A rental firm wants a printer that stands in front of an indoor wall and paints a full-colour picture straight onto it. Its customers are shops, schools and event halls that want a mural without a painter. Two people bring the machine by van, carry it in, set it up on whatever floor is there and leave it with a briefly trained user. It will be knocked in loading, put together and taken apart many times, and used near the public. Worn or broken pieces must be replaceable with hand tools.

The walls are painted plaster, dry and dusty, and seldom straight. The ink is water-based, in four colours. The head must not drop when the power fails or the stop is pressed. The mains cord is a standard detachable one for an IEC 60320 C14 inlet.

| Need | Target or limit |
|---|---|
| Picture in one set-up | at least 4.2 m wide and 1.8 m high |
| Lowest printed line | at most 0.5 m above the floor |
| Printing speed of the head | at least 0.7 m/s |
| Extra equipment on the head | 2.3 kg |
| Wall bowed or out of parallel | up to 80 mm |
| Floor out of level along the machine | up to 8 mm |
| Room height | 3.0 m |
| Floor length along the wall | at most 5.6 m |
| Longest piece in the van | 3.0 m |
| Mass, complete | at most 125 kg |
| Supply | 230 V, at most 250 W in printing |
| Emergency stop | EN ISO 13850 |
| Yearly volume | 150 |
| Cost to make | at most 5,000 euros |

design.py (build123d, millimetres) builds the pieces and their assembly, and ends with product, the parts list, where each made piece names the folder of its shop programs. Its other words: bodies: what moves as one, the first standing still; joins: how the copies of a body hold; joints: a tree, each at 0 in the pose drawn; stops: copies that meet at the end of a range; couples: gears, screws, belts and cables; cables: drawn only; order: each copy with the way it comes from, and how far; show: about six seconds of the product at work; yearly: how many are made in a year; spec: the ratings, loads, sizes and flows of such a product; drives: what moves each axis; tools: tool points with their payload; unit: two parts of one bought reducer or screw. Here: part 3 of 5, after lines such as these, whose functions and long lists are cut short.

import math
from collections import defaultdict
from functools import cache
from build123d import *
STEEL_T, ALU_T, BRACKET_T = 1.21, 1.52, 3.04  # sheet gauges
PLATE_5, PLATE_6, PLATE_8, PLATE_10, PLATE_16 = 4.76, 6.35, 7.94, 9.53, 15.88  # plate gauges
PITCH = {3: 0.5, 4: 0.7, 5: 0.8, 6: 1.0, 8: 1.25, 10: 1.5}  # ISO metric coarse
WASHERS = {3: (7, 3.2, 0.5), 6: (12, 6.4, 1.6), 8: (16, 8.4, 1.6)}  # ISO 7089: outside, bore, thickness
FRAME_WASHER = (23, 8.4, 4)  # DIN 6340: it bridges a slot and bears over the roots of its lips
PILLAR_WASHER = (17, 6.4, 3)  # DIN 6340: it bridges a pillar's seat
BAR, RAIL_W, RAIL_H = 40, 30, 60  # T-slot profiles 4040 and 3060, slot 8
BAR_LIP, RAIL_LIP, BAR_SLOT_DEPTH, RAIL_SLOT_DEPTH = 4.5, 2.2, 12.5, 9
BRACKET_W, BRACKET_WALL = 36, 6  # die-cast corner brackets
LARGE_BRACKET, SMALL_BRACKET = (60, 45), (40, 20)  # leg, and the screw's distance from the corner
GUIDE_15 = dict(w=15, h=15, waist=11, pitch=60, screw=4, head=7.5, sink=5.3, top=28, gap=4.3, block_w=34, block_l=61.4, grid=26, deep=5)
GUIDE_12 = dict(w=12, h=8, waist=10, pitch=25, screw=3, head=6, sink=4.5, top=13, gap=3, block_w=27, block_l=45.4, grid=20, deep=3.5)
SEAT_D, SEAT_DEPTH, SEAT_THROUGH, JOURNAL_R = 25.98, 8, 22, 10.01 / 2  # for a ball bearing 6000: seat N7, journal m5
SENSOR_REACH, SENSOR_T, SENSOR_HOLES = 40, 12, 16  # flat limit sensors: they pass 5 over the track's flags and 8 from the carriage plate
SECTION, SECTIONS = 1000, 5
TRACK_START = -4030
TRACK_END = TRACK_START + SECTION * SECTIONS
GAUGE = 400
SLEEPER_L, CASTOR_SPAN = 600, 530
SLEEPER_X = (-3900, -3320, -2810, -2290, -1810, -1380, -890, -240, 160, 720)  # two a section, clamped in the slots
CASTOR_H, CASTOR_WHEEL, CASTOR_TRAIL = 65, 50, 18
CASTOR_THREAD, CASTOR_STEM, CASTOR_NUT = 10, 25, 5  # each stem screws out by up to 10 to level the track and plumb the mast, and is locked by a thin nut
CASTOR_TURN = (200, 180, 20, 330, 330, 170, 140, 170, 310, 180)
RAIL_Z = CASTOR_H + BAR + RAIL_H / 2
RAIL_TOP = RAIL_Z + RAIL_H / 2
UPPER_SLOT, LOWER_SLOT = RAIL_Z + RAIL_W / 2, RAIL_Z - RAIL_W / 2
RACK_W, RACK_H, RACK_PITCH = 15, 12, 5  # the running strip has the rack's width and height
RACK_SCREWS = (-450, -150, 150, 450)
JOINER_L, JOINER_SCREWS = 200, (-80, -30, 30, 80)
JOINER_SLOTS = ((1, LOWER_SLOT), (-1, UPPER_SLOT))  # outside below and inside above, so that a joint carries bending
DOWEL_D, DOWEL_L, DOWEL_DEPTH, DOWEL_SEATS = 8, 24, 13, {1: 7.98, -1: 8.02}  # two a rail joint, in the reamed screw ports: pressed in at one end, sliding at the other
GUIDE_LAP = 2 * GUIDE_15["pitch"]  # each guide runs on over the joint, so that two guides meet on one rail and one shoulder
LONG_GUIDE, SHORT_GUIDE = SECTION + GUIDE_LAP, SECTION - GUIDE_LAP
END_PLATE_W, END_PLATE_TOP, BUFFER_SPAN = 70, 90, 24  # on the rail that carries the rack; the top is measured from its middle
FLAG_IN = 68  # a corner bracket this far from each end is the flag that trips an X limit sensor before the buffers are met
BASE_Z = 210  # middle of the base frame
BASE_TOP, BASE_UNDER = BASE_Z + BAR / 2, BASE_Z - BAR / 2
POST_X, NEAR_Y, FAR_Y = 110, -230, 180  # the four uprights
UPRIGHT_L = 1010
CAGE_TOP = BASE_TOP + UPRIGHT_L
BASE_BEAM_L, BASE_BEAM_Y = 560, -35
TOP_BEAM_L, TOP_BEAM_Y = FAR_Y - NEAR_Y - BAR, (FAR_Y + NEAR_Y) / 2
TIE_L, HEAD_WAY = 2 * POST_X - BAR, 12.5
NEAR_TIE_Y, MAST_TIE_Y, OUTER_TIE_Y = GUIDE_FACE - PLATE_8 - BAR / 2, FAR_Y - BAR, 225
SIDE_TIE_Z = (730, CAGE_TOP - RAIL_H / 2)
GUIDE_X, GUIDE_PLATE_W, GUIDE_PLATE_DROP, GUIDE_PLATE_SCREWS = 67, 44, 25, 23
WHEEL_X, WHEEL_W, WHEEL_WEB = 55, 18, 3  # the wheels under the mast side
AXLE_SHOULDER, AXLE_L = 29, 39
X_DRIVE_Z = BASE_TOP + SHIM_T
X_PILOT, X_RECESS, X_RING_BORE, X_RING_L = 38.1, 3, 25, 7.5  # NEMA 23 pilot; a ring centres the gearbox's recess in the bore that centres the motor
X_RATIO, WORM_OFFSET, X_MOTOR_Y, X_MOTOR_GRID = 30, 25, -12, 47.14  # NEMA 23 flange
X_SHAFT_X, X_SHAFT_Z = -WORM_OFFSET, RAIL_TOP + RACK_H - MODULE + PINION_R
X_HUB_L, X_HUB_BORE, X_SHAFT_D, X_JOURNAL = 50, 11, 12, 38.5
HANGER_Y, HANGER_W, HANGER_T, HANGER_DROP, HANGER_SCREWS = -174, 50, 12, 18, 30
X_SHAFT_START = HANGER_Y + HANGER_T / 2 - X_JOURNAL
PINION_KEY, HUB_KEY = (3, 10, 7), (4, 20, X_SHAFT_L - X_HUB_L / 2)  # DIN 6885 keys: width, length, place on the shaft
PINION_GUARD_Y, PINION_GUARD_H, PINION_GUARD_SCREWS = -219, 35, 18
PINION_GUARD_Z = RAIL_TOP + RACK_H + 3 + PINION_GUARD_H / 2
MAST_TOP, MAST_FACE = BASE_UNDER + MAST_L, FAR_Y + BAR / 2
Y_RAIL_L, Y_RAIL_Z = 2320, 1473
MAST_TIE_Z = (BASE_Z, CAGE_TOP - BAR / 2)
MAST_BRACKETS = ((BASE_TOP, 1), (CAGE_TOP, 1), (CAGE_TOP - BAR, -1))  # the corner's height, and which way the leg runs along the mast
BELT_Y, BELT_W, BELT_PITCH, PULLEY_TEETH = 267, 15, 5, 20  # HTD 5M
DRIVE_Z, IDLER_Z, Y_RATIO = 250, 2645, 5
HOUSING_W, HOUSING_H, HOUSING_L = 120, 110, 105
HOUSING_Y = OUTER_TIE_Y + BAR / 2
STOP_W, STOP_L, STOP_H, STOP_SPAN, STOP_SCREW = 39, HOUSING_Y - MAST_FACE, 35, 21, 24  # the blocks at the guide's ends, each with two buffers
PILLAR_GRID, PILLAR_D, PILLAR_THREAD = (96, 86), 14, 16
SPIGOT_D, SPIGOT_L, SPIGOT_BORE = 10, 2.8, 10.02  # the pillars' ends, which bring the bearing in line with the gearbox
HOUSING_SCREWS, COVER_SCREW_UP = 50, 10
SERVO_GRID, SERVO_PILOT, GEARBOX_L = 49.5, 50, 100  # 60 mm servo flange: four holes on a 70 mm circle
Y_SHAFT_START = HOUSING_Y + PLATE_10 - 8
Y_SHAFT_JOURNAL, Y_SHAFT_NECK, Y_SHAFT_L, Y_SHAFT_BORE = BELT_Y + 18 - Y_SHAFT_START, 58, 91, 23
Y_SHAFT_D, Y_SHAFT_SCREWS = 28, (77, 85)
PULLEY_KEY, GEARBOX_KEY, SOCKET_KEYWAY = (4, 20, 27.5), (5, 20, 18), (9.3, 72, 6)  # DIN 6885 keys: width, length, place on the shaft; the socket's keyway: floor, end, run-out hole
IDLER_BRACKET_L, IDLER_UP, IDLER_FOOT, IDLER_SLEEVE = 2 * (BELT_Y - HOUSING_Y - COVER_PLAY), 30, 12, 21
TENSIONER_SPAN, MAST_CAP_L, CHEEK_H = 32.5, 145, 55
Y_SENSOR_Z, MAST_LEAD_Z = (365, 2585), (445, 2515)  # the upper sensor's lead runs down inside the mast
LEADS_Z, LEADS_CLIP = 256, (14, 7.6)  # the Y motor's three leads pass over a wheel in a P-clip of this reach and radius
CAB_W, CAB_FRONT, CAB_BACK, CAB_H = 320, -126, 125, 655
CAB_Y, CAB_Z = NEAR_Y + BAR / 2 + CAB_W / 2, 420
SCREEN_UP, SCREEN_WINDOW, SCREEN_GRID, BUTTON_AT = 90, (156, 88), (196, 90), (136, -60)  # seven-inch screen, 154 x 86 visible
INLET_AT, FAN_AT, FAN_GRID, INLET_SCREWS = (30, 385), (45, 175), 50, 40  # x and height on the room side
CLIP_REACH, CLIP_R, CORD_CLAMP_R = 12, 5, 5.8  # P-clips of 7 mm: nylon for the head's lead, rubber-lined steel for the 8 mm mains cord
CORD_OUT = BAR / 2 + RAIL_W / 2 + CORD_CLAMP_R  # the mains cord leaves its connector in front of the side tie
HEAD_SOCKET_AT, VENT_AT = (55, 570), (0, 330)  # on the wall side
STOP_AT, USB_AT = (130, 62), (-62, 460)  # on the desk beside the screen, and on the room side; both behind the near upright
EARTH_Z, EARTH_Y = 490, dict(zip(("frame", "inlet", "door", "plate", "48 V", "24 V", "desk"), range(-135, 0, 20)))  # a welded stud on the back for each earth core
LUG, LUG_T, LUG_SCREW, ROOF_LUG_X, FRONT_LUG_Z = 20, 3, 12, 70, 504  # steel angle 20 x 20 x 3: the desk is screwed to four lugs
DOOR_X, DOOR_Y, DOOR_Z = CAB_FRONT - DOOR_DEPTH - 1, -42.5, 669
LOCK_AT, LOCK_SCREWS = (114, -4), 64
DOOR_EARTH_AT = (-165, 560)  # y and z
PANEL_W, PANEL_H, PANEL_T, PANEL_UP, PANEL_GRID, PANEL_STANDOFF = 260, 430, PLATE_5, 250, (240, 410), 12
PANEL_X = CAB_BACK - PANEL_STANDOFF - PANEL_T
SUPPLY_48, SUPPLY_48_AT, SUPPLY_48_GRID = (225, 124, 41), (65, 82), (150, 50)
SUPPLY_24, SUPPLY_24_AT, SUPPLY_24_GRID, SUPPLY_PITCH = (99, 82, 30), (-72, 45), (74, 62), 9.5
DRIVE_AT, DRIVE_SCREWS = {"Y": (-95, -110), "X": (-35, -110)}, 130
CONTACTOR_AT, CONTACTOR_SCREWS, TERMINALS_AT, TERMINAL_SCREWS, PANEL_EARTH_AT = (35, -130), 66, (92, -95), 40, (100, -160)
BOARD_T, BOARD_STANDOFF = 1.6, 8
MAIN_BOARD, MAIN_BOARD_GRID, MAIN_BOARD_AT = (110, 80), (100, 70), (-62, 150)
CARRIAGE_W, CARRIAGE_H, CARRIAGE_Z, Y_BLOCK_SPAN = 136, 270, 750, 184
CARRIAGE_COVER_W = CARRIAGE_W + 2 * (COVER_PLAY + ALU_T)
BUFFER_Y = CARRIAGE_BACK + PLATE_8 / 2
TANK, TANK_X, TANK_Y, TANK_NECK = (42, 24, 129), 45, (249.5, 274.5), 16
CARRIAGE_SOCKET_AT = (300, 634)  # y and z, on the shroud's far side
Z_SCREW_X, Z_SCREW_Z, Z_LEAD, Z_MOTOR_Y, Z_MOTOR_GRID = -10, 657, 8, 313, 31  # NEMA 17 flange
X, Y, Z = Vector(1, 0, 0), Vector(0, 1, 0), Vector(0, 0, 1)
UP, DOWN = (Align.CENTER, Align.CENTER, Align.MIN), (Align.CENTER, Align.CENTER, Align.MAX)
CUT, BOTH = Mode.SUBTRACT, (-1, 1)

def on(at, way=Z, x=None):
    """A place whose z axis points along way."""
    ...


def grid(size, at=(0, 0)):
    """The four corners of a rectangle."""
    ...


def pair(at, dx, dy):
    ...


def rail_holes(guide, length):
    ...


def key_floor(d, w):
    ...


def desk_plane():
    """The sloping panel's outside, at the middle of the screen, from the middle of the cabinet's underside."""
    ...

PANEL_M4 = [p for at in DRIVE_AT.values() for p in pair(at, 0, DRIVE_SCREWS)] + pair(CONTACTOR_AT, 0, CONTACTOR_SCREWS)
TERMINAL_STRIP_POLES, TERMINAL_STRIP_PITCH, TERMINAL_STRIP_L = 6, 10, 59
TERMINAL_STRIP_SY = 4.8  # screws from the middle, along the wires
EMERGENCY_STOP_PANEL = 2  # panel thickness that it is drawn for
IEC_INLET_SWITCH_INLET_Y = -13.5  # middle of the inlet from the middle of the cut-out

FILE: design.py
PANEL_PUSH_BUTTON_BARREL = 16  # barrel thread, major diameter
PANEL_PUSH_BUTTON_HEAD = 18  # head diameter
PANEL_PUSH_BUTTON_HEAD_H = 2  # head height
PANEL_PUSH_BUTTON_BUTTON = 12  # button diameter
PANEL_PUSH_BUTTON_RAISE = 0.3  # how far the button stands above the head
PANEL_PUSH_BUTTON_TRAVEL = 2.5  # button travel
PANEL_PUSH_BUTTON_THREAD_L = 15  # threaded length behind the panel's front
PANEL_PUSH_BUTTON_DEPTH = 26  # depth behind the panel's front, without the tabs
PANEL_PUSH_BUTTON_TABS = [[-4.0, 0], [0, 0], [4.0, 0]]  # tabs' places, x and y
PANEL_PUSH_BUTTON_TAB_L = 7  # tab length
PANEL_PUSH_BUTTON_NUT = 18  # nut across flats
PANEL_PUSH_BUTTON_PANEL = 2  # panel thickness for which the nut is drawn


def make_panel_push_button_body():
    with BuildPart() as body:
        with Locations((0, 0, PANEL_PUSH_BUTTON_HEAD_H / 2)):
            Cylinder(PANEL_PUSH_BUTTON_HEAD / 2, PANEL_PUSH_BUTTON_HEAD_H)
        chamfer(body.edges().sort_by(Axis.Z)[-1], 0.8)
        with Locations((0, 0, -PANEL_PUSH_BUTTON_THREAD_L / 2)):
            Cylinder(PANEL_PUSH_BUTTON_BARREL / 2, PANEL_PUSH_BUTTON_THREAD_L)
        with Locations((0, 0, -PANEL_PUSH_BUTTON_DEPTH / 2)):
            Cylinder(PANEL_PUSH_BUTTON_BARREL / 2 - 1, PANEL_PUSH_BUTTON_DEPTH)  # plastic switch block
        with Locations(*[(x, y, -PANEL_PUSH_BUTTON_DEPTH - PANEL_PUSH_BUTTON_TAB_L / 2) for x, y in PANEL_PUSH_BUTTON_TABS]):
            Box(0.5, 2.8, PANEL_PUSH_BUTTON_TAB_L)
        with Locations(*[Location((x, y, -PANEL_PUSH_BUTTON_DEPTH - PANEL_PUSH_BUTTON_TAB_L + 2), (0, 90, 0)) for x, y in PANEL_PUSH_BUTTON_TABS]):
            Cylinder(0.6, 1, mode=CUT)
        with Locations((0, 0, PANEL_PUSH_BUTTON_HEAD_H - 2.6 - PANEL_PUSH_BUTTON_TRAVEL)):
            Cylinder(PANEL_PUSH_BUTTON_BUTTON / 2 + 0.1, 9, align=UP, mode=CUT)
    return body.part


def make_panel_push_button_button():
    with BuildPart() as button:
        with Locations((0, 0, PANEL_PUSH_BUTTON_HEAD_H - 2.5)):
            Cylinder(PANEL_PUSH_BUTTON_BUTTON / 2, 2.5 + PANEL_PUSH_BUTTON_RAISE, align=UP)
        fillet(button.edges().sort_by(Axis.Z)[-1], 0.25)
    return button.part


def make_panel_push_button_nut():
    with BuildPart() as nut:
        with BuildSketch(Plane.XY.offset(-PANEL_PUSH_BUTTON_PANEL)):
            RegularPolygon(PANEL_PUSH_BUTTON_NUT / 2, 6, major_radius=False)
            Circle(PANEL_PUSH_BUTTON_BARREL / 2 + 0.04, mode=CUT)
        extrude(amount=-3)
    return nut.part


@cache
def make_mains_connector():  # angled IEC 60320 C13, in the inlet's coordinates
    nose = [(-12.3, -8.3), (12.3, -8.3), (12.3, 3.3), (7.3, 8.3), (-7.3, 8.3), (-12.3, 3.3)]
    with BuildPart() as connector:
        with Locations((0, IEC_INLET_SWITCH_INLET_Y, 6)):
            Box(32, 28, CORD_OUT + 2, align=UP)
        fillet(connector.edges(), 6)
        with BuildSketch(Plane.XY.offset(7)):
            with Locations((0, IEC_INLET_SWITCH_INLET_Y)):
                Polygon(*nose, align=None)
                with Locations((-7, -2), (7, -2), (0, 2)):
                    Rectangle(2, 4, mode=CUT)
        extrude(amount=-20.5)
        with Locations(on((0, -26, CORD_OUT), -Y)):
            Cone(6.5, 4.5, 18, align=UP)
    return connector.part


# ================================================================ list of pieces
def made(material, finish):
    return {"material": material, "finish": finish}


def bought(name, material, finish, grams, *threads, **more):
    return {"bought": name, "material": material, "finish": finish, "grams": grams, **({"threads": list(threads)} if threads else {}), **more}


def thread(d, start, end, at=(0, 0), male=False, pitch=None):
    return {"male": male, "d": d, "pitch": pitch or PITCH[d], "from": [*at, start], "to": [*at, end]}


def threads(d, start, end, places):
    return [thread(d, start, end, at) for at in places]


OFF_WHITE, HEAD_PAINT, BLACK = "#d6d0bd paint", "#c6c5ae paint", "black paint"
PROFILE, PLATE, BLACK_PLATE = made("aluminium 6063-T6", "anodised aluminium"), made("aluminium 6061-T6", "anodised aluminium"), made("aluminium 6061-T6", "black anodised aluminium")
FLAT_STEEL, CABINET, HEAD_SHEET = made("mild steel S235", "zinc steel"), made("steel DC01", OFF_WHITE), made("aluminium 5052-H32", HEAD_PAINT)
MADE = {
    **dict.fromkeys(["Track rail", "Sleeper", "Base beam", "Top beam", "Base tie", "Mast tie", "Side tie", "Upright"], PROFILE),
    **dict.fromkeys(["Track nut strip", "Long nut strip", "Short nut strip", "Pinion washer"], FLAT_STEEL),
    **dict.fromkeys(["Mast", "Mast cap", "Mast cheek", "Idler bracket", "Desk lug", "Door tab"], made("mild steel S235", OFF_WHITE)),
    **dict.fromkeys(["End plate", "Guide plate", "Shaft hanger", "Stop block", "Damper bar", "Carriage plate", "Belt clamp", "Belt jaw", "Slide arm", "Stepper mount", "Head plate", "Nut block", "Laser block"], PLATE),
    **dict.fromkeys(["Pillar", "Cabinet spacer", "Centring ring", "Pinion spacer"], made("aluminium 6061-T6", "aluminium")),
    **dict.fromkeys(["Drive plate", "Bearing plate", "Gearbox plate", "Nozzle plate"], BLACK_PLATE),
    **dict.fromkeys(["Wheel", "Wheel axle", "Pinion shaft", "Pulley shaft"], made("steel C45", "blackened steel")),
    **dict.fromkeys(["Cabinet body", "Cabinet desk", "Cabinet floor", "Door"], CABINET),
    **dict.fromkeys(["Ink box", "Slide shroud", "Head cover", "Head lid"], HEAD_SHEET),
    **dict.fromkeys(["Main board", "Head board"], made("FR4", "green plastic")),
    "Running strip": made("aluminium 6061-T6", "black anodised aluminium"),
    "Rail joiner": made("steel C45", "zinc steel"),
    "Sensor bracket": made("mild steel S235", HEAD_PAINT),
    "Cable post": made("mild steel S235", "blackened steel"),
    **dict.fromkeys(["Drive cover", "Drive floor", "Pinion guard"], made("steel DC01", BLACK)),
    "Mounting plate": made("aluminium 5052-H32", "aluminium"),
    "Mesh shim": made("stainless steel 304", "stainless steel"),
    "Tube clamp": made("acetal (POM)", "black plastic"),
    "Nozzle cap": made("PA12", "black plastic"),
}
CASTOR = "swivel castor 50 x 18, nylon wheel, double ball race, 60 high, stem M10 x 25, brake, 80 kg"
X_MOTOR = "brushless servo motor NEMA 23, 48 V 100 W, 0.32 N m, 3000 rpm, 1000-line encoder"
Y_MOTOR = "servo motor 60 mm, 48 V 200 W, 0.64 N m, 3000 rpm, spring brake 24 V 1.3 N m, 2500-line encoder"
Z_MOTOR = "lead screw stepper motor NEMA 17 x 34, 1.3 A, Tr8 x 8, 150 long"
WORM_GEAR, PLANETARY = "worm gearbox size 025, 30:1, clamp hub 8, hollow shaft 11", "planetary gearbox 60 mm, 5:1, clamp hub 14, shaft 14 with keyseat"
RACK_SET = "rack and pinion set, circular pitch 5: drilled racks 15 x 12 x 1000, pinion of 20 teeth with bore 10 and keyway"
IDLER = "toothed idler HTD 5M, 20 teeth, with two ball bearings, bore 8"
CORD_CLAMP = "P-clip 7 mm, band 12 wide, rubber-lined steel, M5"
HINGE, LOCK, FAN = "weld-on lift-off hinge 8 x 50", "quarter-turn cabinet lock with keyed wing knob", "axial fan 60 x 60 x 25, 24 V 2 W"
STOP, START = "emergency stop button 22 mm, 40 mm head, twist release, 2 NC", "panel push button 16 mm, momentary, flush, 3 A"
INLET, STRIP = "IEC appliance inlet with switch and fuse, C14, 10 A, screwed", "terminal strip, 6 poles, 4 mm2, 450 V, 32 A"
STRIP_SCREWS = [(TERMINAL_STRIP_PITCH * (k - 2.5), s * TERMINAL_STRIP_SY) for k in range(TERMINAL_STRIP_POLES) for s in BOTH]
SLOT_NUTS = {(BAR_LIP, 8): (8, 22, 13.5, 6.4, 2.4, 1.2), **{(BAR_LIP, d): (d, 7.8, 19, 5, 2.5, 2.2) for d in (4, 5, 6)}, **{(RAIL_LIP, d): (d, 7.8, 16, 4.2, 1.8, 1.6) for d in (4, 5, 6)}}
SLOT_NUT_NAMES = {(lip, d): f"Slot nut M{d} series {BAR if lip == BAR_LIP else RAIL_W}" for lip, d in SLOT_NUTS}
PIECES = {
    **{name: {"folder": name.lower().replace(" ", "_"), **entry} for name, entry in MADE.items()},
    **{SLOT_NUT_NAMES[key]: bought(f"T-slot nut for profile {BAR if key[0] == BAR_LIP else RAIL_W}, slot 8, M{d}, steel", "mild steel", "zinc steel", round(length * w * t / 165, 1), thread(d, neck, -t)) for key, (d, length, w, t, _, neck) in SLOT_NUTS.items()},
    **{f"Sprung slot nut M{d}": bought(f"T-slot nut for profile 40, slot 8, M{d}, with sprung ball, steel", "mild steel", "zinc steel", 14, thread(d, 1.2, -6.4)) for d in (4, 6)},
    "Square nut M10": bought("thin square nut DIN 562 M10, 17 x 5", "mild steel", "zinc steel", 8.5, thread(CASTOR_THREAD, 0, -5)),
    "Frame washer": bought("thick washer DIN 6340 M8, 23 x 4, hardened", "steel C45", "zinc steel", 11),
    "Large corner bracket": bought("corner bracket 60 x 60 x 36 for slot 8 profile, die-cast", "aluminium A380", "#8b8f8e paint", 90),
    "Small corner bracket": bought("corner bracket 40 x 40 x 36 for slot 8 profile, die-cast", "aluminium A380", "#8b8f8e paint", 50),
    "End cap": bought("end cap for profile 40 x 40, with ribbed pegs", "PA6", "black plastic", 7),
    "Buffer": bought("rubber buffer 20 x 25, stud M6 x 10", "rubber", "black rubber", 14, thread(6, 0, -10, male=True)),
    "Castor fork": bought(CASTOR, "steel", BLACK, 112, thread(CASTOR_THREAD, -CASTOR_NUT, CASTOR_STEM - CASTOR_NUT, male=True)),
    "Castor wheel": bought(CASTOR, "PA6", "black plastic", 32),
    "Track guide": bought("profile rail 15, 1000 long", "bearing steel", "ground steel", 1450),
    "Long track guide": bought("profile rail 15, 1120 long", "bearing steel", "ground steel", 1624),
    "Short track guide": bought("profile rail 15, 880 long", "bearing steel", "ground steel", 1276),
    "Mast guide": bought("profile rail 15, 2320 long", "bearing steel", "ground steel", 3364),
    "Guide block": bought("ball carriage for profile rail 15, standard, lightly preloaded, 11.4 kN", "bearing steel", "ground steel", 180, *threads(4, 28, 23, grid([GUIDE_15["grid"]] * 2))),
    "Head guide": bought("profile rail and carriage miniature 12, long, 145 long, 3.72 kN", "bearing steel", "ground steel", 95),
    "Head guide block": bought("profile rail and carriage miniature 12, long, 145 long, 3.72 kN", "bearing steel", "ground steel", 54, *threads(3, 13, 9.5, grid([GUIDE_12["grid"]] * 2))),
    "Rack": bought(RACK_SET, "steel C45", "blackened steel", 1190),
    "Pinion": bought(RACK_SET, "steel C45", "blackened steel", 82),
    "Limit sensor": bought("inductive limit sensor, flat, 12 mm range on all metals, 24 V PNP", "PBT-GF30", "black plastic", 30),
    "X motor": bought(X_MOTOR, "steel", BLACK, 700),
    "X motor rotor": bought(X_MOTOR, "steel", "steel", 250),
    "Worm housing": bought(WORM_GEAR, "aluminium A380", BLACK, 480, *threads(4, X_DRIVE_Z - X_SHAFT_Z, X_DRIVE_Z - X_SHAFT_Z - 9, grid([X_MOTOR_GRID] * 2, (WORM_OFFSET, 0)))),
    "Worm": bought(WORM_GEAR, "steel", "steel", 50),
    "Worm wheel": bought(WORM_GEAR, "phosphor bronze", "bronze", 170),
    "Y motor flange": bought(Y_MOTOR, "aluminium", "aluminium", 110),
    "Y motor stator": bought(Y_MOTOR, "steel", BLACK, 620),
    "Y motor brake": bought(Y_MOTOR, "steel", BLACK, 380),
    "Y motor encoder": bought(Y_MOTOR, "PA6-GF30", "black plastic", 70),
    "Y motor rotor": bought(Y_MOTOR, "steel", "steel", 330),
    "Planetary housing": bought(PLANETARY, "steel", BLACK, 680, *threads(5, 0, -11, grid([SERVO_GRID] * 2)), *threads(5, -GEARBOX_L, 11 - GEARBOX_L, grid([SERVO_GRID] * 2))),
    "Planet carrier": bought(PLANETARY, "steel", "steel", 330),
    "Sun shaft": bought(PLANETARY, "steel", "steel", 110),
    "Pulley": bought("timing pulley HTD 5M, 20 teeth, 15 mm belt, bore 12 with keyway", "aluminium 6061", "aluminium", 41, *[{"male": False, "d": 4, "pitch": PITCH[4], "from": list(way * r + Z * 4), "to": list(way * 13 + Z * 4)} for way, r in ((X, 7.8), (Y, 6))]),
    "Idler": bought(IDLER, "aluminium 6061", "black anodised aluminium", 35),
    "Idler sleeve": bought(IDLER, "bearing steel", "steel", 18),
    "Belt": bought("timing belt HTD 5M, 15 wide, steel cords, 1200 N, open, 4890 long", "rubber", "black rubber", 300, flexible=True),
    "Z motor": bought(Z_MOTOR, "steel", BLACK, 190, *threads(3, 0, -4.6, grid([Z_MOTOR_GRID] * 2))),
    "Lead screw": bought(Z_MOTOR, "stainless steel 304", "steel", 100, thread(8, 3, 152, male=True, pitch=2)),
    "Lead nut": bought(Z_MOTOR, "brass", "brass", 14, thread(8, -10, 5, pitch=2)),
    "Home sensor": bought("inductive home sensor M8 x 1, 4 mm range on all metals, 24 V PNP", "brass", "nickel", 16, thread(8, 0, -45, male=True, pitch=1)),
    "Ultrasonic sensor": bought("ultrasonic distance sensor M18 x 1, 24 V, with its M12 plug", "PBT-GF30", "black plastic", 50, thread(18, 0, -65, male=True, pitch=1)),
    "Sensor nut": bought("sensor nut M18 x 1", "PA6", "black plastic", 2, thread(18, 0, 4, pitch=1)),
    "Laser": bought("cross-line laser module 12 mm, 650 nm, 5 V 1 mW", "brass", "nickel", 18),
    "Printhead": bought("piezo inkjet print head, CMYK, 4 x 180 nozzles", "PPS-GF40", "dark grey plastic", 90),
    "Damper": bought("ink damper with filter and self-sealing pressure valve, union nut for 4 x 2 tube", "PP", "white plastic", 5),  # the tanks stand above the nozzles: its valve opens only as they draw ink
    "Ink tank": bought("ink tank 100 ml, neck M16, barbed outlet for 4 x 2 tube", "HDPE", "white plastic", 26, thread(TANK_NECK, TANK[2] + 1, TANK[2] + 12, male=True, pitch=2)),
    "Tank cap": bought("vented tank cap M16", "PP", "white plastic", 3, thread(TANK_NECK, 0, 11, pitch=2)),
    "Cable clip": bought("P-clip 7 mm, nylon", "PA6", "black plastic", 1),
    "Lead clip": bought("P-clip 12 mm, nylon", "PA6", "black plastic", 1.5),
    "Cord clamp band": bought(CORD_CLAMP, "mild steel", "zinc steel", 4.6),
    "Cord clamp liner": bought(CORD_CLAMP, "rubber", "black rubber", 0.8, flexible=True),
    "Ink shut-off": bought("slide clamp for 4 mm tube", "acetal (POM)", "white plastic", 0.4),
    "Cap seal": bought("capping top for the print head, 29 x 33, with wet pad and self-closing Luer port", "rubber EPDM", "black rubber", 4),
    "Head socket": bought("circular panel socket M16, 14 poles, 3 A, shielded, with its leads", "brass", "nickel", 14, thread(18, 0, -10, male=True, pitch=0.75), thread(16, 2, 10, male=True, pitch=0.75)),
    "Head socket nut": bought("panel nut M18 x 0.75", "brass", "nickel", 3, thread(18, 0, 3, pitch=0.75)),
    "Head plug": bought("angled circular plug M16, 14 poles, 3 A, shielded, with coupling ring and cable grip", "zinc", "nickel", 40, thread(16, 3, 10, pitch=0.75)),
    "USB socket": bought("USB A panel socket 22 mm, with its lead", "PA6", "black plastic", 16, thread(22, 0, -16, male=True, pitch=1)),
    "USB socket nut": bought("panel nut M22 x 1", "PA6", "black plastic", 1.5, thread(22, 0, 4, pitch=1)),
    "Drive supply": bought("enclosed power supply 48 V 600 W, 12.5 A, 225 x 124 x 41", "aluminium", "aluminium", 980, *threads(4, 0, 4, grid(SUPPLY_48_GRID))),
    "Control supply": bought("enclosed power supply 24 V 50 W, 2.2 A, 99 x 82 x 30", "aluminium", "aluminium", 230, *threads(3, 0, 4, grid(SUPPLY_24_GRID))),
    "Servo drive": bought("DC servo drive 48 V, 8 A rated, 24 A peak, step and direction, ready and RS-422 encoder outputs, with braking resistor 50 W", "aluminium", BLACK, 420),
    "Contactor": bought("mini contactor 20 A, coil 24 V DC 2 W", "PA6-GF30 V0", "grey plastic", 220),
    "Terminal strip housing": bought(STRIP, "PA6", "white plastic", 9.1),
    "Terminal strip tubes": bought(STRIP, "brass", "brass", 10.2, *threads(3, 5.65, 6.275, STRIP_SCREWS)),
    "Terminal strip screws": bought(STRIP, "mild steel", "zinc steel", 3.9, *[thread(3, 5.65, 11.9, at, male=True) for at in STRIP_SCREWS]),
    "Earth tag": bought("ring terminal M4, 1.5 mm2", "copper", "tin", 1),
    "Earth stud": bought("tip-ignition earthing stud M4 x 8, flange 12, coppered steel", "mild steel", "copper", 1.4, thread(4, 1.4, 8, male=True)),
    "Touch screen": bought("touch panel computer 7 inch, 800 x 480, 24 V 8 W, 2 GB, 2 x USB, Ethernet", "glass", "#5f8fae plastic", 420),
    "Start button body": bought(START, "stainless steel 304", "stainless steel", 13.7, thread(16, 0, -15, male=True, pitch=1)),
    "Start button": bought(START, "stainless steel 304", "stainless steel", 2.3),
    "Start button nut": bought(START, "brass", "nickel", 2.4, thread(16, -2, -5, pitch=1)),
    "Stop button body": bought(STOP, "PA6", "yellow plastic", 14, thread(22, -13, -0.5, male=True, pitch=1.5)),
    "Stop button head": bought(STOP, "PA6", "red plastic", 14),
    "Stop button nut": bought(STOP, "PA6", "grey plastic", 4, thread(22, -8, -2, pitch=1.5)),
    "Stop button contacts": bought(STOP, "PA6", "grey plastic", 28),
    "Mains inlet": bought(INLET, "PA6", "black plastic", 28),
    "Mains rocker": bought(INLET, "PC", "black plastic", 1.5),
    "Mains connector": bought("mains cord with angled C13 connector, 3 x 1.5 mm2", "PVC", "black plastic", 40),
    "Fan frame": bought(FAN, "PBT-GF30 V0", "black plastic", 38),
    "Fan rotor": bought(FAN, "PBT-GF30 V0", "black plastic", 26),
    "Fan guard": bought("fan guard 60 mm", "ABS", "black plastic", 14),
    "Cable gland": bought("cable gland M16 x 1.5, 5 to 8 mm", "PA6", "black plastic", 7, thread(16, 0, -8, male=True, pitch=1.5)),
    "Gland nut": bought("lock nut M16 x 1.5 for cable gland", "PA6", "black plastic", 2, thread(16, 0, 5, pitch=1.5)),
    "Sensor gland": bought("cable gland M25 x 1.5, with an insert for five cables of 4 mm", "PA6", "black plastic", 19, thread(25, 0, -8, male=True, pitch=1.5)),
    "Sensor gland nut": bought("lock nut M25 x 1.5 for cable gland", "PA6", "black plastic", 3, thread(25, 0, 6, pitch=1.5)),
    "Head grommet": bought("rubber grommet 16 x 12, groove 1.5", "rubber", "black rubber", 0.9),
    "Mast grommet": bought("rubber grommet 16 x 12, groove 3", "rubber", "black rubber", 1),
    "Lead bush": bought("slit rubber grommet 14 x 11, groove 8", "rubber", "black rubber", 1),
    "Hinge pin half": bought(HINGE, "mild steel S235", OFF_WHITE, 14),
    "Hinge socket half": bought(HINGE, "mild steel S235", OFF_WHITE, 8),
    "Lock body": bought(LOCK, "zinc", "chrome", 70, *threads(4, 0, 5.6, pair((0, 0), 0, LOCK_SCREWS))),
    "Lock knob": bought(LOCK, "zinc", "chrome", 32, thread(4, -15.2, -6)),
    "Lock tongue": bought("cam tongue for quarter-turn lock, square 8", "mild steel", "zinc steel", 7),
    "Board standoff": bought("hexagon standoff M3 x 8, male and female, brass", "brass", "brass", 1.5, thread(3, 0, -6, male=True), thread(3, BOARD_STANDOFF, BOARD_STANDOFF - 6)),
    "Wheel circlip": bought("bore circlip DIN 472 32 x 1.2, groove 33.7 x 1.3", "spring steel", "blackened spring steel", 2.3),
    "Axle washer": bought("large or penny washer ISO7093 M6, 18 x 1.6, zinc steel", "mild steel", "zinc steel", 2.8),
    "Pillar washer": bought("thick washer DIN 6340 M6, 17 x 3, hardened", "steel C45", "blackened steel", 4.6),
    "Tongue washer": bought("large or penny washer ISO7093 M4, 12 x 1, zinc steel", "mild steel", "zinc steel", 0.8),
    "Stop pin": bought("slotted spring pin ISO 8752 4 x 18, heavy duty, 11.24 kN", "spring steel", "oiled spring steel", 1.05),
    "Spring washer": bought("spring lock washer M4, DIN 127 B, 4.1 x 7.6 x 0.9", "spring steel", "zinc steel", 0.19),
    "Eye bolt": bought("eye bolt DIN580 M8, 140 kg, steel C15E, blackened", "mild steel", "blackened steel", 50, thread(8, 0, -13, male=True)),
    "Pinion key": bought("parallel key DIN 6885 A 3 x 3 x 10", "steel C45", "steel", 0.7),
    **dict.fromkeys(["Hub key", "Pulley key"], bought("parallel key DIN 6885 A 4 x 4 x 20", "steel C45", "steel", 2.4)),
    "Gearbox key": bought("parallel key DIN 6885 A 5 x 5 x 20", "steel C45", "steel", 3.7),
    **{name: {"bought": size} for name, size in {
        "Wheel bearing inner": "BEARING 6201", "Wheel bearing outer": "BEARING 6201", "Shaft bearing inner": "BEARING 6000", "Shaft bearing outer": "BEARING 6000",
        "Pulley bearing inner": "BEARING 6001", "Pulley bearing outer": "BEARING 6001", "Rail dowel": "ISO2338 8x24", "Cap magnet": "MAGNET 6x3",
        "Nut M3": "ISO4032 M3", "Nut M4": "ISO4032 M4", "Home sensor nut": "ISO4035 M8x1", "Clinch nut": "CLINCH M3",
        "Screen standoff": "STANDOFF M3x8", "Plate standoff": "STANDOFF M4x12", "Castor nut": "ISO4035 M10"}.items()},
}

# ================================================================ where each copy stands, and the order of assembly
PLACES, BODIES, JOINS, ORDER = defaultdict(list), defaultdict(list, track=[]), [], []
GROUPS, PROFILES = {}, {}
CAP, BUTTON, SUNK, GRUB = "ISO4762", "ISO7380", "ISO10642", "ISO4026"
SCREW_NAMES = {CAP: "Cap screw", BUTTON: "Button screw", SUNK: "Countersunk screw", GRUB: "Set screw"}


def lay(piece, body, *places):
    """Sets copies of a piece on a body, and gives their names."""
    names = [f"{piece}-{len(PLACES[piece]) + k + 1}" for k in range(len(places))]
    PLACES[piece] += places
    BODIES[body] += names
    return names


def group(name):
    """The steps of something that is built aside."""
    return GROUPS.setdefault("@" + name, [])


def put(steps, names, way=None, travel=40, **more):
    """One step of assembly."""
    ORDER.extend({"group": name[1:], "steps": GROUPS[name]} for name in names if name in GROUPS)
    steps.append({"put": names, **({"from": list(way), "travel": travel} if way else {}), **more})
    return names


def fit(steps, piece, body, places, way=None, travel=40, **more):
    return put(steps, lay(piece, body, *places), way, travel, **more)


def join(kind, firsts, seconds):
    JOINS.extend([a, seconds[k % len(seconds)], kind] for k, a in enumerate(firsts))


def screws(steps, body, standard, d, length, points, way, travel=0, **more):
    """Screws whose heads bear at points and look along way."""
    piece = f"{SCREW_NAMES[standard]} M{d}x{length}"
    PIECES[piece] = {"bought": f"{standard} M{d}x{length}"}
    return fit(steps, piece, body, [on(p, way) for p in points], way, travel or length + 4, **more)


def washers(steps, body, d, points, way, travel=20):
    """Plain washers that lie at points; gives their thickness."""
    PIECES[f"Washer M{d}"] = {"bought": f"ISO7089 M{d}"}
    fit(steps, f"Washer M{d}", body, [on(p, way) for p in points], way, travel)
    return WASHERS[d][2]


def spots(place, points, z=0):
    """Where points of a piece's own xy plane lie in the product."""
    return [(place * Location((x, y, z))).position for x, y in points]

def profile(piece, body, at, along, length, across=None):
    """A T-slot profile. Its nuts slide in from the end before it is fitted."""
    name = lay(piece, body, on(at, along, across))[0]
    nuts, key = [], f"@{name} with its nuts"
    put(group(key[1:]), [name])
    put(GROUPS[key], nuts, along, length + 20)
    PROFILES[key] = dict(name=name, nuts=nuts, along=along, body=body, lip=RAIL_LIP if piece in ("Track rail", "Side tie") else BAR_LIP)
    return key


def in_slot(host, piece, at, way):
    """A nut or strip behind the lips of host's slot, under the point at on its face."""
    slot = PROFILES[host]
    slot["nuts"] += lay(piece, slot["body"], on(Vector(at) - way * slot["lip"], way, slot["along"]))


def slot_nut(host, d, at, way):
    upright = PROFILES[host]["along"] == Z
    in_slot(host, f"Sprung slot nut M{d}" if upright else SLOT_NUT_NAMES[PROFILES[host]["lip"], d], at, way)


def slot_screws(steps, seats, standard, d, length, grip, way, travel=0):
    """Screws through something grip thick into slot nuts; seats: (profile, point on its face)."""
    for host, at in seats:
        slot_nut(host, d, at, way)
    return screws(steps, PROFILES[seats[0][0]]["body"], standard, d, length, [Vector(at) + way * grip for _, at in seats], way, travel)


def brackets(steps, corners, a, b, size=LARGE_BRACKET):
    """Corner brackets with legs along a and b; corners: (point, profile under leg a, profile under leg b)."""
    piece = "Large corner bracket" if size == LARGE_BRACKET else "Small corner bracket"
    fit(steps, piece, PROFILES[corners[0][1]]["body"], [on(c[0], b, a) for c in corners], (a + b).normalized(), 60)
    for k, leg, way in ((1, a, b), (2, b, a)):
        length = 16 if PROFILES[corners[0][k]]["lip"] == BAR_LIP else 14
        slot_screws(steps, [(c[k], Vector(c[0]) + leg * size[1]) for c in corners], CAP, 6, length, BRACKET_WALL, way, size[0])


def bearing(steps, kind, fixed, turning, place, way, inner_turns):
    """Both rings of a ball bearing; gives the inner ring's name, then the outer's."""
    rings = lay(f"{kind} bearing inner", turning if inner_turns else fixed, place) + lay(f"{kind} bearing outer", fixed if inner_turns else turning, place)
    put(steps, rings, way, 50)
    return rings[:1], rings[1:]


def board(steps, piece, body, place, size):
    """A circuit board on four standoffs; place is on the plate that carries it."""
    way = place.z_axis.direction
    fit(steps, "Board standoff", body, [on(p, way) for p in spots(place, grid(size))], way, 12)
    fit(steps, piece, body, [place * Pos(0, 0, BOARD_STANDOFF)], way, 30)
    screws(steps, body, BUTTON, 3, 6, spots(place, grid(size), BOARD_STANDOFF + BOARD_T), way)


SECTION_X = [TRACK_START + (k + 0.5) * SECTION for k in range(SECTIONS)]
RAILS = {(s, k): profile("Track rail", "track", (x, s * GAUGE / 2, RAIL_Z), X * -s, SECTION, Y * -s) for s in BOTH for k, x in enumerate(SECTION_X)}  # the ledges face outward
TRACK_GUIDES = [  # guide, its nut strip, its middle, its length
    ("Long track guide", "Long nut strip", TRACK_START + LONG_GUIDE / 2, LONG_GUIDE),
    *[("Track guide", "Track nut strip", x + GUIDE_LAP, SECTION) for x in SECTION_X[1:-1]],
    ("Short track guide", "Short nut strip", TRACK_END - SHORT_GUIDE / 2, SHORT_GUIDE),
]


def build_track(steps):
    sleepers = [profile("Sleeper", "track", (x, 0, CASTOR_H + BAR / 2), Y, SLEEPER_L, X) for x in SLEEPER_X]
    put(steps, sleepers)
    castors = []
    for sleeper, x, turn in zip(sleepers, SLEEPER_X, CASTOR_TURN):
        for s in BOTH:
            at = (x, s * CASTOR_SPAN / 2, CASTOR_H)
            in_slot(sleeper, "Square nut M10", at, -Z)
            castors.append(Location(at, (0, 0, turn if s < 0 else 160)))
    fit(steps, "Castor nut", "track", [Pos(place.position - Z * CASTOR_NUT) for place in castors], -Z, 20)
    put(steps, lay("Castor fork", "track", *castors) + lay("Castor wheel", "track", *castors), -Z, 30)
    outside = GAUGE / 2 + RAIL_W / 2
    for (s, k), rail in RAILS.items():
        if (s, k - s) in RAILS:
            dowels = [on((SECTION_X[k] - s * (SECTION - DOWEL_L) / 2, s * GAUGE / 2, z), X * -s) for z in (LOWER_SLOT, UPPER_SLOT)]
            join("press", fit(GROUPS[rail], "Rail dowel", "track", dowels, X * -s, DOWEL_L), [PROFILES[rail]["name"]])
    for k, (x, (_, nut_strip, middle, _)) in enumerate(zip(SECTION_X, TRACK_GUIDES)):
        in_slot(RAILS[-1, k], nut_strip, (middle, -outside, UPPER_SLOT), -Y)
        put(steps, [RAILS[s, k] for s in BOTH], X, JOINER_L)
        if k < SECTIONS - 1:
            fit(steps, "Rail joiner", "track", [on((x + SECTION / 2, s * (GAUGE / 2 + side * (RAIL_W / 2 - RAIL_LIP)), z), Y * s * side, X) for s in BOTH for side, z in JOINER_SLOTS], X, JOINER_L)
    for s in BOTH:
        for side, z in JOINER_SLOTS:
            y = s * (GAUGE / 2 + side * (RAIL_W / 2 - RAIL_SLOT_DEPTH + 8))
            screws(steps, "track", GRUB, 6, 8, [(x + SECTION / 2 + dx, y, z) for x in SECTION_X[:-1] for dx in JOINER_SCREWS], Y * s * side)
        corners = [((x, s * (outside - RAIL_W), CASTOR_H + BAR), sleeper, RAILS[s, int((x - TRACK_START) // SECTION)]) for sleeper, x in zip(sleepers, SLEEPER_X)]
        brackets(steps, corners, Y * -s, Z)
    for x, (guide, _, middle, _) in zip(SECTION_X, TRACK_GUIDES):  # a short rack laid over each joint sets the racks' pitch
        fit(steps, guide, "track", [on((middle, -outside, UPPER_SLOT), -Y, X)], -Y)
        put(steps, lay("Rack", "track", Pos(x, -GAUGE / 2, RAIL_TOP)) + lay("Running strip", "track", Pos(x, GAUGE / 2, RAIL_TOP)), Z)
    screws(steps, "track", CAP, 4, 16, [(x + dx, -outside - GUIDE_15["h"] + GUIDE_15["sink"], UPPER_SLOT) for _, _, x, length in TRACK_GUIDES for dx in rail_holes(GUIDE_15, length)], -Y)
    for s, standard, length, grip in ((-1, CAP, 10, 4), (1, SUNK, 20, RACK_H)):
        slot_screws(steps, [(RAILS[s, k], (x + dx, s * GAUGE / 2, RAIL_TOP)) for k, x in enumerate(SECTION_X) for dx in RACK_SCREWS], standard, 4, length, grip, Z)
    fit(steps, "Guide block", "trolley", [on((s * GUIDE_X, -outside, UPPER_SLOT), -Y, X) for s in BOTH], X, TRACK_END + 150)
    for s, x in ((-1, TRACK_START), (1, TRACK_END)):
        fit(steps, "End plate", "track", [on((x, -GAUGE / 2, RAIL_Z), X * s, Y * s)], X * s)
        screws(steps, "track", BUTTON, 8, 40, [(x + s * PLATE_10, -GAUGE / 2, z) for z in (LOWER_SLOT, UPPER_SLOT)], X * s)
        fit(steps, "Buffer", "track", [on((x, (k * BUFFER_SPAN - GAUGE) / 2, BASE_Z), X * -s) for k in BOTH], X * -s, 20)
    flags = ((RAILS[-1, 0], TRACK_START + FLAG_IN), (RAILS[-1, SECTIONS - 1], TRACK_END - FLAG_IN))
    fit(steps, "Large corner bracket", "track", [on((x, RAIL_W - outside, RAIL_TOP), -Z, Y) for _, x in flags], Y)
    slot_screws(steps, [(rail, (x, RAIL_W - outside, LOWER_SLOT)) for rail, x in flags], CAP, 6, 14, BRACKET_WALL, Y, LARGE_BRACKET[0])


BASE_BEAMS = {s: profile("Base beam", "trolley", (s * POST_X, BASE_BEAM_Y, BASE_Z), Y, BASE_BEAM_L, X) for s in BOTH}
TOP_BEAMS = {s: profile("Top beam", "trolley", (s * POST_X, TOP_BEAM_Y, CAGE_TOP - BAR / 2), Y, TOP_BEAM_L, X) for s in BOTH}
UPRIGHTS = {(s, y): profile("Upright", "trolley", (s * POST_X, y, BASE_TOP + UPRIGHT_L / 2), Z, UPRIGHT_L, X) for s in BOTH for y in (NEAR_Y, FAR_Y)}
NEAR_TIE, OUTER_TIE = [profile("Base tie", "trolley", (0, y, BASE_Z), X, TIE_L, Y) for y in (NEAR_TIE_Y, OUTER_TIE_Y)]
LOWER_TIE, UPPER_TIE = [profile("Mast tie", "trolley", (0, MAST_TIE_Y, z), X, TIE_L, Y) for z in MAST_TIE_Z]
SIDE_TIES = [profile("Side tie", "trolley", (0, NEAR_Y, z), X, TIE_L, Y) for z in SIDE_TIE_Z]
WHEELS = {"front wheel": -WHEEL_X, "rear wheel": WHEEL_X}


def frame_screws(steps, points, way):
    """Screws through a beam into the port of the profile that butts against it."""
    fit(steps, "Frame washer", "trolley", [on(p, way) for p in points], way, 20)
    screws(steps, "trolley", BUTTON, 8, 60, [Vector(p) + way * FRAME_WASHER[2] for p in points], way)


def tie_screws(steps, s, places):
    frame_screws(steps, [(s * (POST_X + BAR / 2), y, z) for y, z in places], X * s)


def build_cage(steps):
    put(steps, [LOWER_TIE])
    seat = MAST_TIE_Y + BAR / 2
    for body, x in WHEELS.items():
        fit(steps, "Wheel axle", "trolley", [on((x, seat, BASE_Z), Y)], Y)
        wheel = group(body)
        tyre = fit(wheel, "Wheel", body, [on((x, seat + AXLE_SHOULDER - WHEEL_WEB, BASE_Z), Y)])
        _, outer = bearing(wheel, "Wheel", "trolley", body, on((x, seat + AXLE_SHOULDER, BASE_Z), Y), Y, inner_turns=False)
        join("press", outer, tyre)
        join("snap", fit(wheel, "Wheel circlip", body, [on((x, seat + AXLE_L + 0.05, BASE_Z), Y)], Y, 20), tyre)
        put(steps, ["@" + body], Y)
        fit(steps, "Axle washer", "trolley", [on((x, seat + AXLE_L, BASE_Z), Y)], Y)
        slot_screws(steps, [(LOWER_TIE, (x, seat, BASE_Z))], BUTTON, 6, 50, AXLE_L + 1.6, Y)
    put(steps, [BASE_BEAMS[-1]], -X)
    put(steps, [NEAR_TIE, OUTER_TIE], Z, 80)
    put(steps, [BASE_BEAMS[1]], X)
    for s in BOTH:
        tie_screws(steps, s, [(y, BASE_Z) for y in (NEAR_TIE_Y, MAST_TIE_Y, OUTER_TIE_Y)])
    put(steps, list(UPRIGHTS.values()), Z)
    frame_screws(steps, [(s * POST_X, y, BASE_UNDER) for s, y in UPRIGHTS], -Z)
    brackets(steps, [((s * POST_X, y - BAR / 2, BASE_TOP), BASE_BEAMS[s], UPRIGHTS[s, y]) for s, y in UPRIGHTS], -Y, Z)
    clip = Vector(TIE_L / 2, FAR_Y, LEADS_Z + LEADS_CLIP[0])
    fit(steps, "Lead clip", "trolley", [on(clip, -X, -Z)], -X, 20)
    slot_screws(steps, [(UPRIGHTS[1, FAR_Y], clip)], BUTTON, 4, 10, 2.4, -X)
    put(steps, SIDE_TIES, -Y, 60)
    for s in BOTH:
        brackets(steps, [((s * TIE_L / 2, NEAR_Y, z - RAIL_H / 2), tie, UPRIGHTS[s, NEAR_Y]) for tie, z in zip(SIDE_TIES, SIDE_TIE_Z)], X * -s, -Z)
    put(steps, list(TOP_BEAMS.values()), Z, 60)
    put(steps, [UPPER_TIE], Z, 60)
    for y, way in ((NEAR_Y, Y), (FAR_Y, -Y)):
        brackets(steps, [(Vector(s * POST_X, y, CAGE_TOP - BAR) + way * BAR / 2, TOP_BEAMS[s], UPRIGHTS[s, y]) for s in BOTH], way, -Z)
    for s in BOTH:
        tie_screws(steps, s, [(MAST_TIE_Y, CAGE_TOP - BAR / 2)])
        ends = [on((k * POST_X, BASE_BEAM_Y + s * BASE_BEAM_L / 2, BASE_Z), Y * s, X) for k in BOTH]
        join("press", fit(steps, "End cap", "trolley", ends, Y * s, 20), ["Base beam-1", "Base beam-2"])
    join("press", fit(steps, "End cap", "trolley", [Pos(s * POST_X, y, CAGE_TOP) for s, y in list(UPRIGHTS)[:3]], Z, 20), ["Upright-1", "Upright-2", "Upright-3"])


def build_x_drive(steps):
    def axle(y):
        return on((X_SHAFT_X, y, X_SHAFT_Z), Y, Z)

    plate, shaft = Pos(0, X_MOTOR_Y, X_DRIVE_Z), axle(X_SHAFT_START)
    fit(steps, "Drive plate", "trolley", [plate])
    put(steps, lay("Worm housing", "trolley", Pos(X_SHAFT_X, X_MOTOR_Y, X_SHAFT_Z)) + lay("Worm", "X rotor", Pos(0, X_MOTOR_Y, X_SHAFT_Z)) + lay("Worm wheel", "pinion", axle(X_MOTOR_Y)), -Z)
    fit(steps, "Centring ring", "trolley", [plate * Pos(0, 0, -X_RECESS)], Z, 20)
    motor = on((0, X_MOTOR_Y, X_DRIVE_Z + PLATE_6), -Z, X)
    put(steps, lay("X motor", "trolley", motor) + lay("X motor rotor", "X rotor", motor), Z)
    join("clamp", ["X motor rotor-1"], ["Worm-1"])  # the gearbox comes with the screw across its hub
    screws(steps, "trolley", CAP, 4, 20, spots(plate, grid([X_MOTOR_GRID] * 2), PLATE_6 + 5), Z)
    keyed = group("keyed shaft")
    fit(keyed, "Pinion shaft", "pinion", [shaft])
    fit(keyed, "Hub key", "pinion", [shaft * Pos(key_floor(X_HUB_BORE, HUB_KEY[0]), 0, HUB_KEY[2])], Z, 10)
    put(steps, ["@keyed shaft"], -Y, X_HUB_L + 10)
    hanger = group("hanger with its bearing")  # its shoulder holds the shaft one way, the worm wheel's hub the other
    fit(hanger, "Shaft hanger", "trolley", [on((X_SHAFT_X, HANGER_Y - HANGER_T / 2, X_SHAFT_Z), Y, -X)])
    inner, outer = bearing(hanger, "Shaft", "trolley", "pinion", axle(HANGER_Y + HANGER_T / 2 - SEAT_DEPTH), Y, inner_turns=True)
    join("press", inner + outer, ["Pinion shaft-1", "Shaft hanger-1"])
    put(steps, ["@hanger with its bearing"], -Y, 50)
    screws(steps, "trolley", CAP, 5, 16, [(X_SHAFT_X + s * HANGER_SCREWS / 2, HANGER_Y, X_DRIVE_Z + PLATE_6) for s in BOTH], Z)
    face = -GAUGE / 2 - RACK_W / 2
    fit(steps, "Pinion spacer", "pinion", [axle(face + RACK_W)], -Y)
    fit(steps, "Pinion key", "pinion", [shaft * Pos(key_floor(10, PINION_KEY[0]), 0, PINION_KEY[2])], Z, 10)
    fit(steps, "Pinion", "pinion", [axle(face)], -Y, 25)
    fit(steps, "Pinion washer", "pinion", [axle(face - BRACKET_T)], -Y, 10)
    screws(steps, "pinion", CAP, 4, 12, [(X_SHAFT_X, face - BRACKET_T, X_SHAFT_Z)], -Y)  # with threadlocker
    fit(steps, "Pinion guard", "trolley", [on((X_SHAFT_X, PINION_GUARD_Y, PINION_GUARD_Z), Y, -X)], -Y, 60)
    for s in BOTH:
        screws(steps, "trolley", BUTTON, 3, 8, [(X_SHAFT_X + s * (HANGER_W / 2 + STEEL_T), y, z) for y, z in pair((HANGER_Y, PINION_GUARD_Z), 0, PINION_GUARD_SCREWS)], X * s)


def end_stop(steps, s):
    """A stop block with its buffers at the guide's lower or upper end; gives x and z of its screws."""
    end, name = Y_RAIL_Z + s * Y_RAIL_L / 2, "upper stop" if s > 0 else "lower stop"
    fit(group(name), "Stop block", "trolley", [on((0, MAST_FACE, end), Z * -s, X * -s)])
    fit(group(name), "Buffer", "trolley", [on((k * STOP_SPAN / 2, BUFFER_Y, end), Z * -s) for k in BOTH], Z * -s, 20)
    put(steps, ["@" + name], Y, 120)
    return pair((0, end + s * STOP_SCREW), STOP_SPAN, 0)


def build_mast(steps):
    weldment = group("mast")
    tube = fit(weldment, "Mast", "trolley", [Pos(0, FAR_Y, BASE_UNDER)])
    cap = fit(weldment, "Mast cap", "trolley", [Pos(0, FAR_Y, MAST_TOP)], Z)
    cheek = fit(weldment, "Mast cheek", "trolley", [on((BAR / 2, FAR_Y - BAR / 2 + MAST_CAP_L, MAST_TOP + PLATE_10), X, Y)], X)
    join("weld", cap + cheek + cheek, tube + tube + cap)  # MAG
    put(steps, ["@mast"], Y, 30, path=[[0, 0, 60], [0, 120, 0]])
    back, core = MAST_TIE_Y + BAR / 2, BAR - BAR_SLOT_DEPTH
    grip = core + washers(steps, "trolley", 6, [(0, back - core, z) for z in MAST_TIE_Z], -Y)
    screws(steps, "trolley", BUTTON, 6, 35, [(0, back - grip, z) for z in MAST_TIE_Z], -Y, 60)
    for (z, s), tie in zip(MAST_BRACKETS, (LOWER_TIE, UPPER_TIE, UPPER_TIE)):
        leg, reach = SMALL_BRACKET
        fit(steps, "Small corner bracket", "trolley", [on((0, back, z), Z * s, -Y)], (Z * s - Y).normalized(), 60)
        slot_screws(steps, [(tie, (0, back - reach, z))], CAP, 6, 16, BRACKET_WALL, Z * s, leg)
        screws(steps, "trolley", CAP, 6, 14, [(0, back - BRACKET_WALL, z + s * reach)], -Y, leg)
    fit(steps, "Mast guide", "trolley", [on((0, MAST_FACE, Y_RAIL_Z), Y, Z)], Y)
    screws(steps, "trolley", CAP, 4, 16, [(0, MAST_FACE + GUIDE_15["h"] - GUIDE_15["sink"], Y_RAIL_Z + z) for z in rail_holes(GUIDE_15, Y_RAIL_L)], Y)
    for z in (CARRIAGE_Z + Y_BLOCK_SPAN / 2, CARRIAGE_Z - Y_BLOCK_SPAN / 2):  # on from the guide's lower end
        fit(steps, "Guide block", "carriage", [on((0, MAST_FACE, z), Y, Z)], path=[[0, 0, Y_RAIL_Z - Y_RAIL_L / 2 - 40 - z], [0, 80, 0]])
    screws(steps, "trolley", SUNK, 6, 50, [(x, HOUSING_Y, z) for x, z in end_stop(steps, 1)], Y, 120)
    fit(steps, "Limit sensor", "trolley", [on((BAR / 2, FAR_Y, z), X, Y) for z in Y_SENSOR_Z], X, 30)
    screws(steps, "trolley", BUTTON, 4, 16, [(BAR / 2 + SENSOR_T, FAR_Y, z + s * SENSOR_HOLES / 2) for z in Y_SENSOR_Z for s in BOTH], X)
    fit(steps, "Mast grommet", "trolley", [on((BAR / 2, FAR_Y, z), -X) for z in MAST_LEAD_Z], X, 10)
    fork, idler = group("idler in its bracket"), on((0, BELT_Y, IDLER_Z), Y, Z)
    fit(fork, "Idler bracket", "trolley", [on(idler.position, X, Y)])
    put(fork, lay("Idler", "idler", idler) + lay("Idler sleeve", "trolley", idler), -Z, 50)
    face = idler.position + Y * IDLER_BRACKET_L / 2
    screws(fork, "trolley", CAP, 8, 45, [face + Y * washers(fork, "trolley", 8, [face], Y)], Y)  # with threadlocker
    put(steps, ["@idler in its bracket"], -X, 60)
    # With threadlocker. They draw the idler up to 400 N a strand (17 Hz on the free one), so that neither the peak force nor the brake slackens the belt.
    screws(steps, "trolley", BUTTON, 5, 30, [(x, y, MAST_TOP + PLATE_10) for x, y in pair((0, BELT_Y), 0, TENSIONER_SPAN)], Z)


def housing_at(y):
    return on((0, y, DRIVE_Z), Y, -X)


def build_y_drive(steps):
    front, back = HOUSING_Y + HOUSING_L, housing_at(HOUSING_Y)
    lantern = group("bearing plate with pillars")
    fit(lantern, "Bearing plate", "trolley", [back])
    inner, outer = bearing(lantern, "Pulley", "trolley", "pulley", housing_at(Y_SHAFT_START), Y, inner_turns=True)
    join("press", inner + outer, ["Pulley shaft-1", "Bearing plate-1"])
    fit(lantern, "Pillar", "trolley", [on(p, Y) for p in spots(back, grid(PILLAR_GRID), PLATE_10 - SPIGOT_L)], Y)
    screws(lantern, "trolley", SUNK, 6, 20, spots(back, grid(PILLAR_GRID)), -Y)
    ties = end_stop(steps, -1)  # the lower block also ties the drive to the mast, against the belt's pull and the motor's weight
    put(steps, ["@bearing plate with pillars"], Y)
    screws(steps, "trolley", SUNK, 6, 60, [(x, HOUSING_Y + PLATE_10, z) for x, z in ties], Y, 120)
    slot_screws(steps, [(OUTER_TIE, (s * HOUSING_SCREWS / 2, HOUSING_Y, BASE_Z)) for s in BOTH], CAP, 6, 20, PLATE_10, Y)
    unit = group("brake motor unit")
    gearbox, motor = on((0, front, DRIVE_Z), -Y, X), on((0, front + GEARBOX_L, DRIVE_Z), -Y, X)
    put(unit, lay("Planetary housing", "trolley", gearbox) + lay("Planet carrier", "pulley", gearbox) + lay("Sun shaft", "Y rotor", gearbox))
    put(unit, [name for part in ("flange", "stator", "brake", "encoder") for name in lay(f"Y motor {part}", "trolley", motor)] + lay("Y motor rotor", "Y rotor", motor), Y)
    join("clamp", ["Y motor rotor-1"], ["Sun shaft-1"])  # the gearbox comes with the screw across its hub
    screws(unit, "trolley", CAP, 5, 20, spots(motor, grid([SERVO_GRID] * 2), -12), Y)
    fit(unit, "Gearbox plate", "trolley", [housing_at(front - PLATE_8)], -Y)
    screws(unit, "trolley", CAP, 5, 16, spots(gearbox, grid([SERVO_GRID] * 2), PLATE_8), -Y)
    shaft = on((0, Y_SHAFT_START, DRIVE_Z), Y, Z)  # keys carry the torque; the set screws only take up the play
    fit(unit, "Gearbox key", "pulley", [shaft * Pos(key_floor(14, GEARBOX_KEY[0]), 0, front - GEARBOX_KEY[2] - Y_SHAFT_START)], Z, 8)
    fit(unit, "Pulley shaft", "pulley", [shaft], -Y, 30)
    screws(unit, "pulley", GRUB, 5, 8, [(0, Y_SHAFT_START + y, DRIVE_Z - 15) for y in Y_SHAFT_SCREWS], -Z)  # with threadlocker
    fit(unit, "Pulley key", "pulley", [shaft * Pos(key_floor(12, PULLEY_KEY[0]), 0, PULLEY_KEY[2])], Z, 10)
    hub = Vector(0, Y_SHAFT_START + Y_SHAFT_JOURNAL, DRIVE_Z)
    fit(unit, "Pulley", "pulley", [on(hub, -Y, Z)], -Y, 50)
    for way, top in ((Z, 13.6), (-X, 12)):
        screws(unit, "pulley", GRUB, 4, 6, [hub - Y * 4 + way * top], way)  # with threadlocker
    put(steps, ["@brake motor unit"], Y, 120)
    fit(steps, "Pillar washer", "trolley", [on(p, Y) for p in spots(back, grid(PILLAR_GRID), HOUSING_L)], Y, 20)
    screws(steps, "trolley", CAP, 6, 20, spots(back, grid(PILLAR_GRID), HOUSING_L + PILLAR_WASHER[2]), Y)


def panel_at(at, rise=0):
    """A point of the mounting plate, as seen through the door."""
    return Vector(PANEL_X - rise, CAB_Y - at[0], CAB_Z + PANEL_UP + at[1])


def build_panel(steps):
    def flat(at, rise=0, x=-Y):
        return on(panel_at(at, rise), -X, x)

    fit(steps, "Mounting plate", "trolley", [flat((0, 0))])
    put(steps, lay("Drive supply", "trolley", flat(SUPPLY_48_AT, x=-Z)) + lay("Control supply", "trolley", flat(SUPPLY_24_AT)) + lay("Servo drive", "trolley", *map(flat, DRIVE_AT.values()))
        + lay("Contactor", "trolley", flat(CONTACTOR_AT)) + lay("Earth tag", "trolley", flat(PANEL_EARTH_AT, x=Z)), -X)
    put(steps, [name for part in ("housing", "tubes", "screws") for name in lay(f"Terminal strip {part}", "trolley", flat(TERMINALS_AT))], -X)
    screws(steps, "trolley", BUTTON, 4, 8, [panel_at(p, -PANEL_T) for p in grid(SUPPLY_48_GRID[::-1], SUPPLY_48_AT)], X)
    screws(steps, "trolley", BUTTON, 3, 8, [panel_at(p, -PANEL_T) for p in grid(SUPPLY_24_GRID, SUPPLY_24_AT)], X)
    screws(steps, "trolley", BUTTON, 4, 8, [panel_at(p, rise) for p, rise in zip([*PANEL_M4, PANEL_EARTH_AT], (3, 3, 3, 3, 4, 4, 0.8))], -X)
    screws(steps, "trolley", CAP, 3, 12, [panel_at(p, 7.4) for p in pair(TERMINALS_AT, TERMINAL_SCREWS, 0)], -X)
    board(steps, "Main board", "trolley", flat(MAIN_BOARD_AT), MAIN_BOARD_GRID)


CABINET_AT = Vector(0, CAB_Y, CAB_Z)
DESK = Pos(CABINET_AT) * desk_plane().location
ROOM_SIDE, WALL_SIDE = CAB_Y - CAB_W / 2, CAB_Y + CAB_W / 2
LOCK_PLACE = on((DOOR_X, DOOR_Y + LOCK_AT[0], DOOR_Z + LOCK_AT[1]), -X, Y)
START_PLACE, STOP_PLACE = DESK * Pos(*BUTTON_AT), DESK * Pos(*STOP_AT)
EARTH_STUDS = {name: CABINET_AT + (CAB_BACK - STEEL_T * (name != "frame"), y, EARTH_Z) for name, y in EARTH_Y.items()}
DOOR_STUD, DESK_STUD = Vector(DOOR_X + STEEL_T, *DOOR_EARTH_AT), CABINET_AT + (ROOF_LUG_X, EARTH_Y["desk"], CAB_H - STEEL_T)
USB_PLACE = on((USB_AT[0], ROOM_SIDE, CAB_Z + USB_AT[1]), -Y, X)
CABINET_SOCKET = on((HEAD_SOCKET_AT[0], WALL_SIDE, CAB_Z + HEAD_SOCKET_AT[1]), Y, Z)
CARRIAGE_SOCKET = on((CARRIAGE_COVER_W / 2, *CARRIAGE_SOCKET_AT), X, Y)
INLET_PLACE = on((INLET_AT[0], ROOM_SIDE, CAB_Z + INLET_AT[1]), -Y, X)
CORD_CLAMPS = (on((INLET_AT[0] - CLIP_REACH, NEAR_Y - RAIL_W / 2, SIDE_TIE_Z[0] - RAIL_W / 2), -Y, X), on((-60, NEAR_TIE_Y, BASE_TOP), Z, -X))
FRAME_EARTH = Vector(POST_X + BAR / 2, NEAR_Y, CAB_Z + EARTH_Z)  # paint and anodising are ground off under every earth tag


def from_door(last, rise, aside=0):
    """The way to a place inside the cabinet: in through the door opening, up by rise, and home against last."""
    return {"path": [list(last), [0, aside, -rise], [-320, 0, 0]]}


def glands(steps, points, way, rise, pieces=("Cable gland", "Gland nut")):
    fit(steps, pieces[0], "trolley", [on(p, way) for p in points], way, 12)
    fit(steps, pieces[1], "trolley", [on(Vector(p) - way * STEEL_T, -way) for p in points], **from_door(way * -40, rise))


def earth_point(steps, body, sheet, points, way, toward):
    """Welded studs, each with the tag of one earth core, a spring washer and a nut."""
    join("weld", fit(steps, "Earth stud", body, [on(p, way) for p in points], way), sheet)  # stud welding
    for piece, rise in (("Earth tag", 0.8), ("Spring washer", 1.6), ("Nut M4", 2.5)):
        fit(steps, piece, body, [on(p + way * rise, way, toward) for p in points], way)


def panel_socket(steps, piece, body, place, t):
    way = place.z_axis.direction
    fit(steps, piece, body, [place], way, 30)
    fit(steps, piece + " nut", body, [on(place.position - way * t, -way)], -way, 30)


def build_desk(steps):
    out = DESK.z_axis.direction
    desk = fit(steps, "Cabinet desk", "trolley", [Pos(CABINET_AT)])
    earth_point(steps, "trolley", desk, [DESK_STUD], -Z, -X)
    join("press", fit(steps, "Screen standoff", "trolley", [on(p, -out) for p in spots(DESK, grid(SCREEN_GRID))], out, 20), desk)
    fit(steps, "Touch screen", "trolley", [DESK * Pos(0, 0, -STEEL_T)], -out, 60)
    screws(steps, "trolley", BUTTON, 3, 6, spots(DESK, grid(SCREEN_GRID), -9.5), -out, 30)
    put(steps, lay("Start button body", "trolley", START_PLACE) + lay("Start button", "start button", START_PLACE), out)
    fit(steps, "Start button nut", "trolley", [START_PLACE * Pos(0, 0, PANEL_PUSH_BUTTON_PANEL - STEEL_T)], -out)
    put(steps, lay("Stop button body", "trolley", STOP_PLACE) + lay("Stop button head", "stop button", STOP_PLACE), out, 50)
    fit(steps, "Stop button nut", "trolley", [STOP_PLACE * Pos(0, 0, EMERGENCY_STOP_PANEL - STEEL_T)], -out)
    fit(steps, "Stop button contacts", "trolley", [STOP_PLACE], -out)
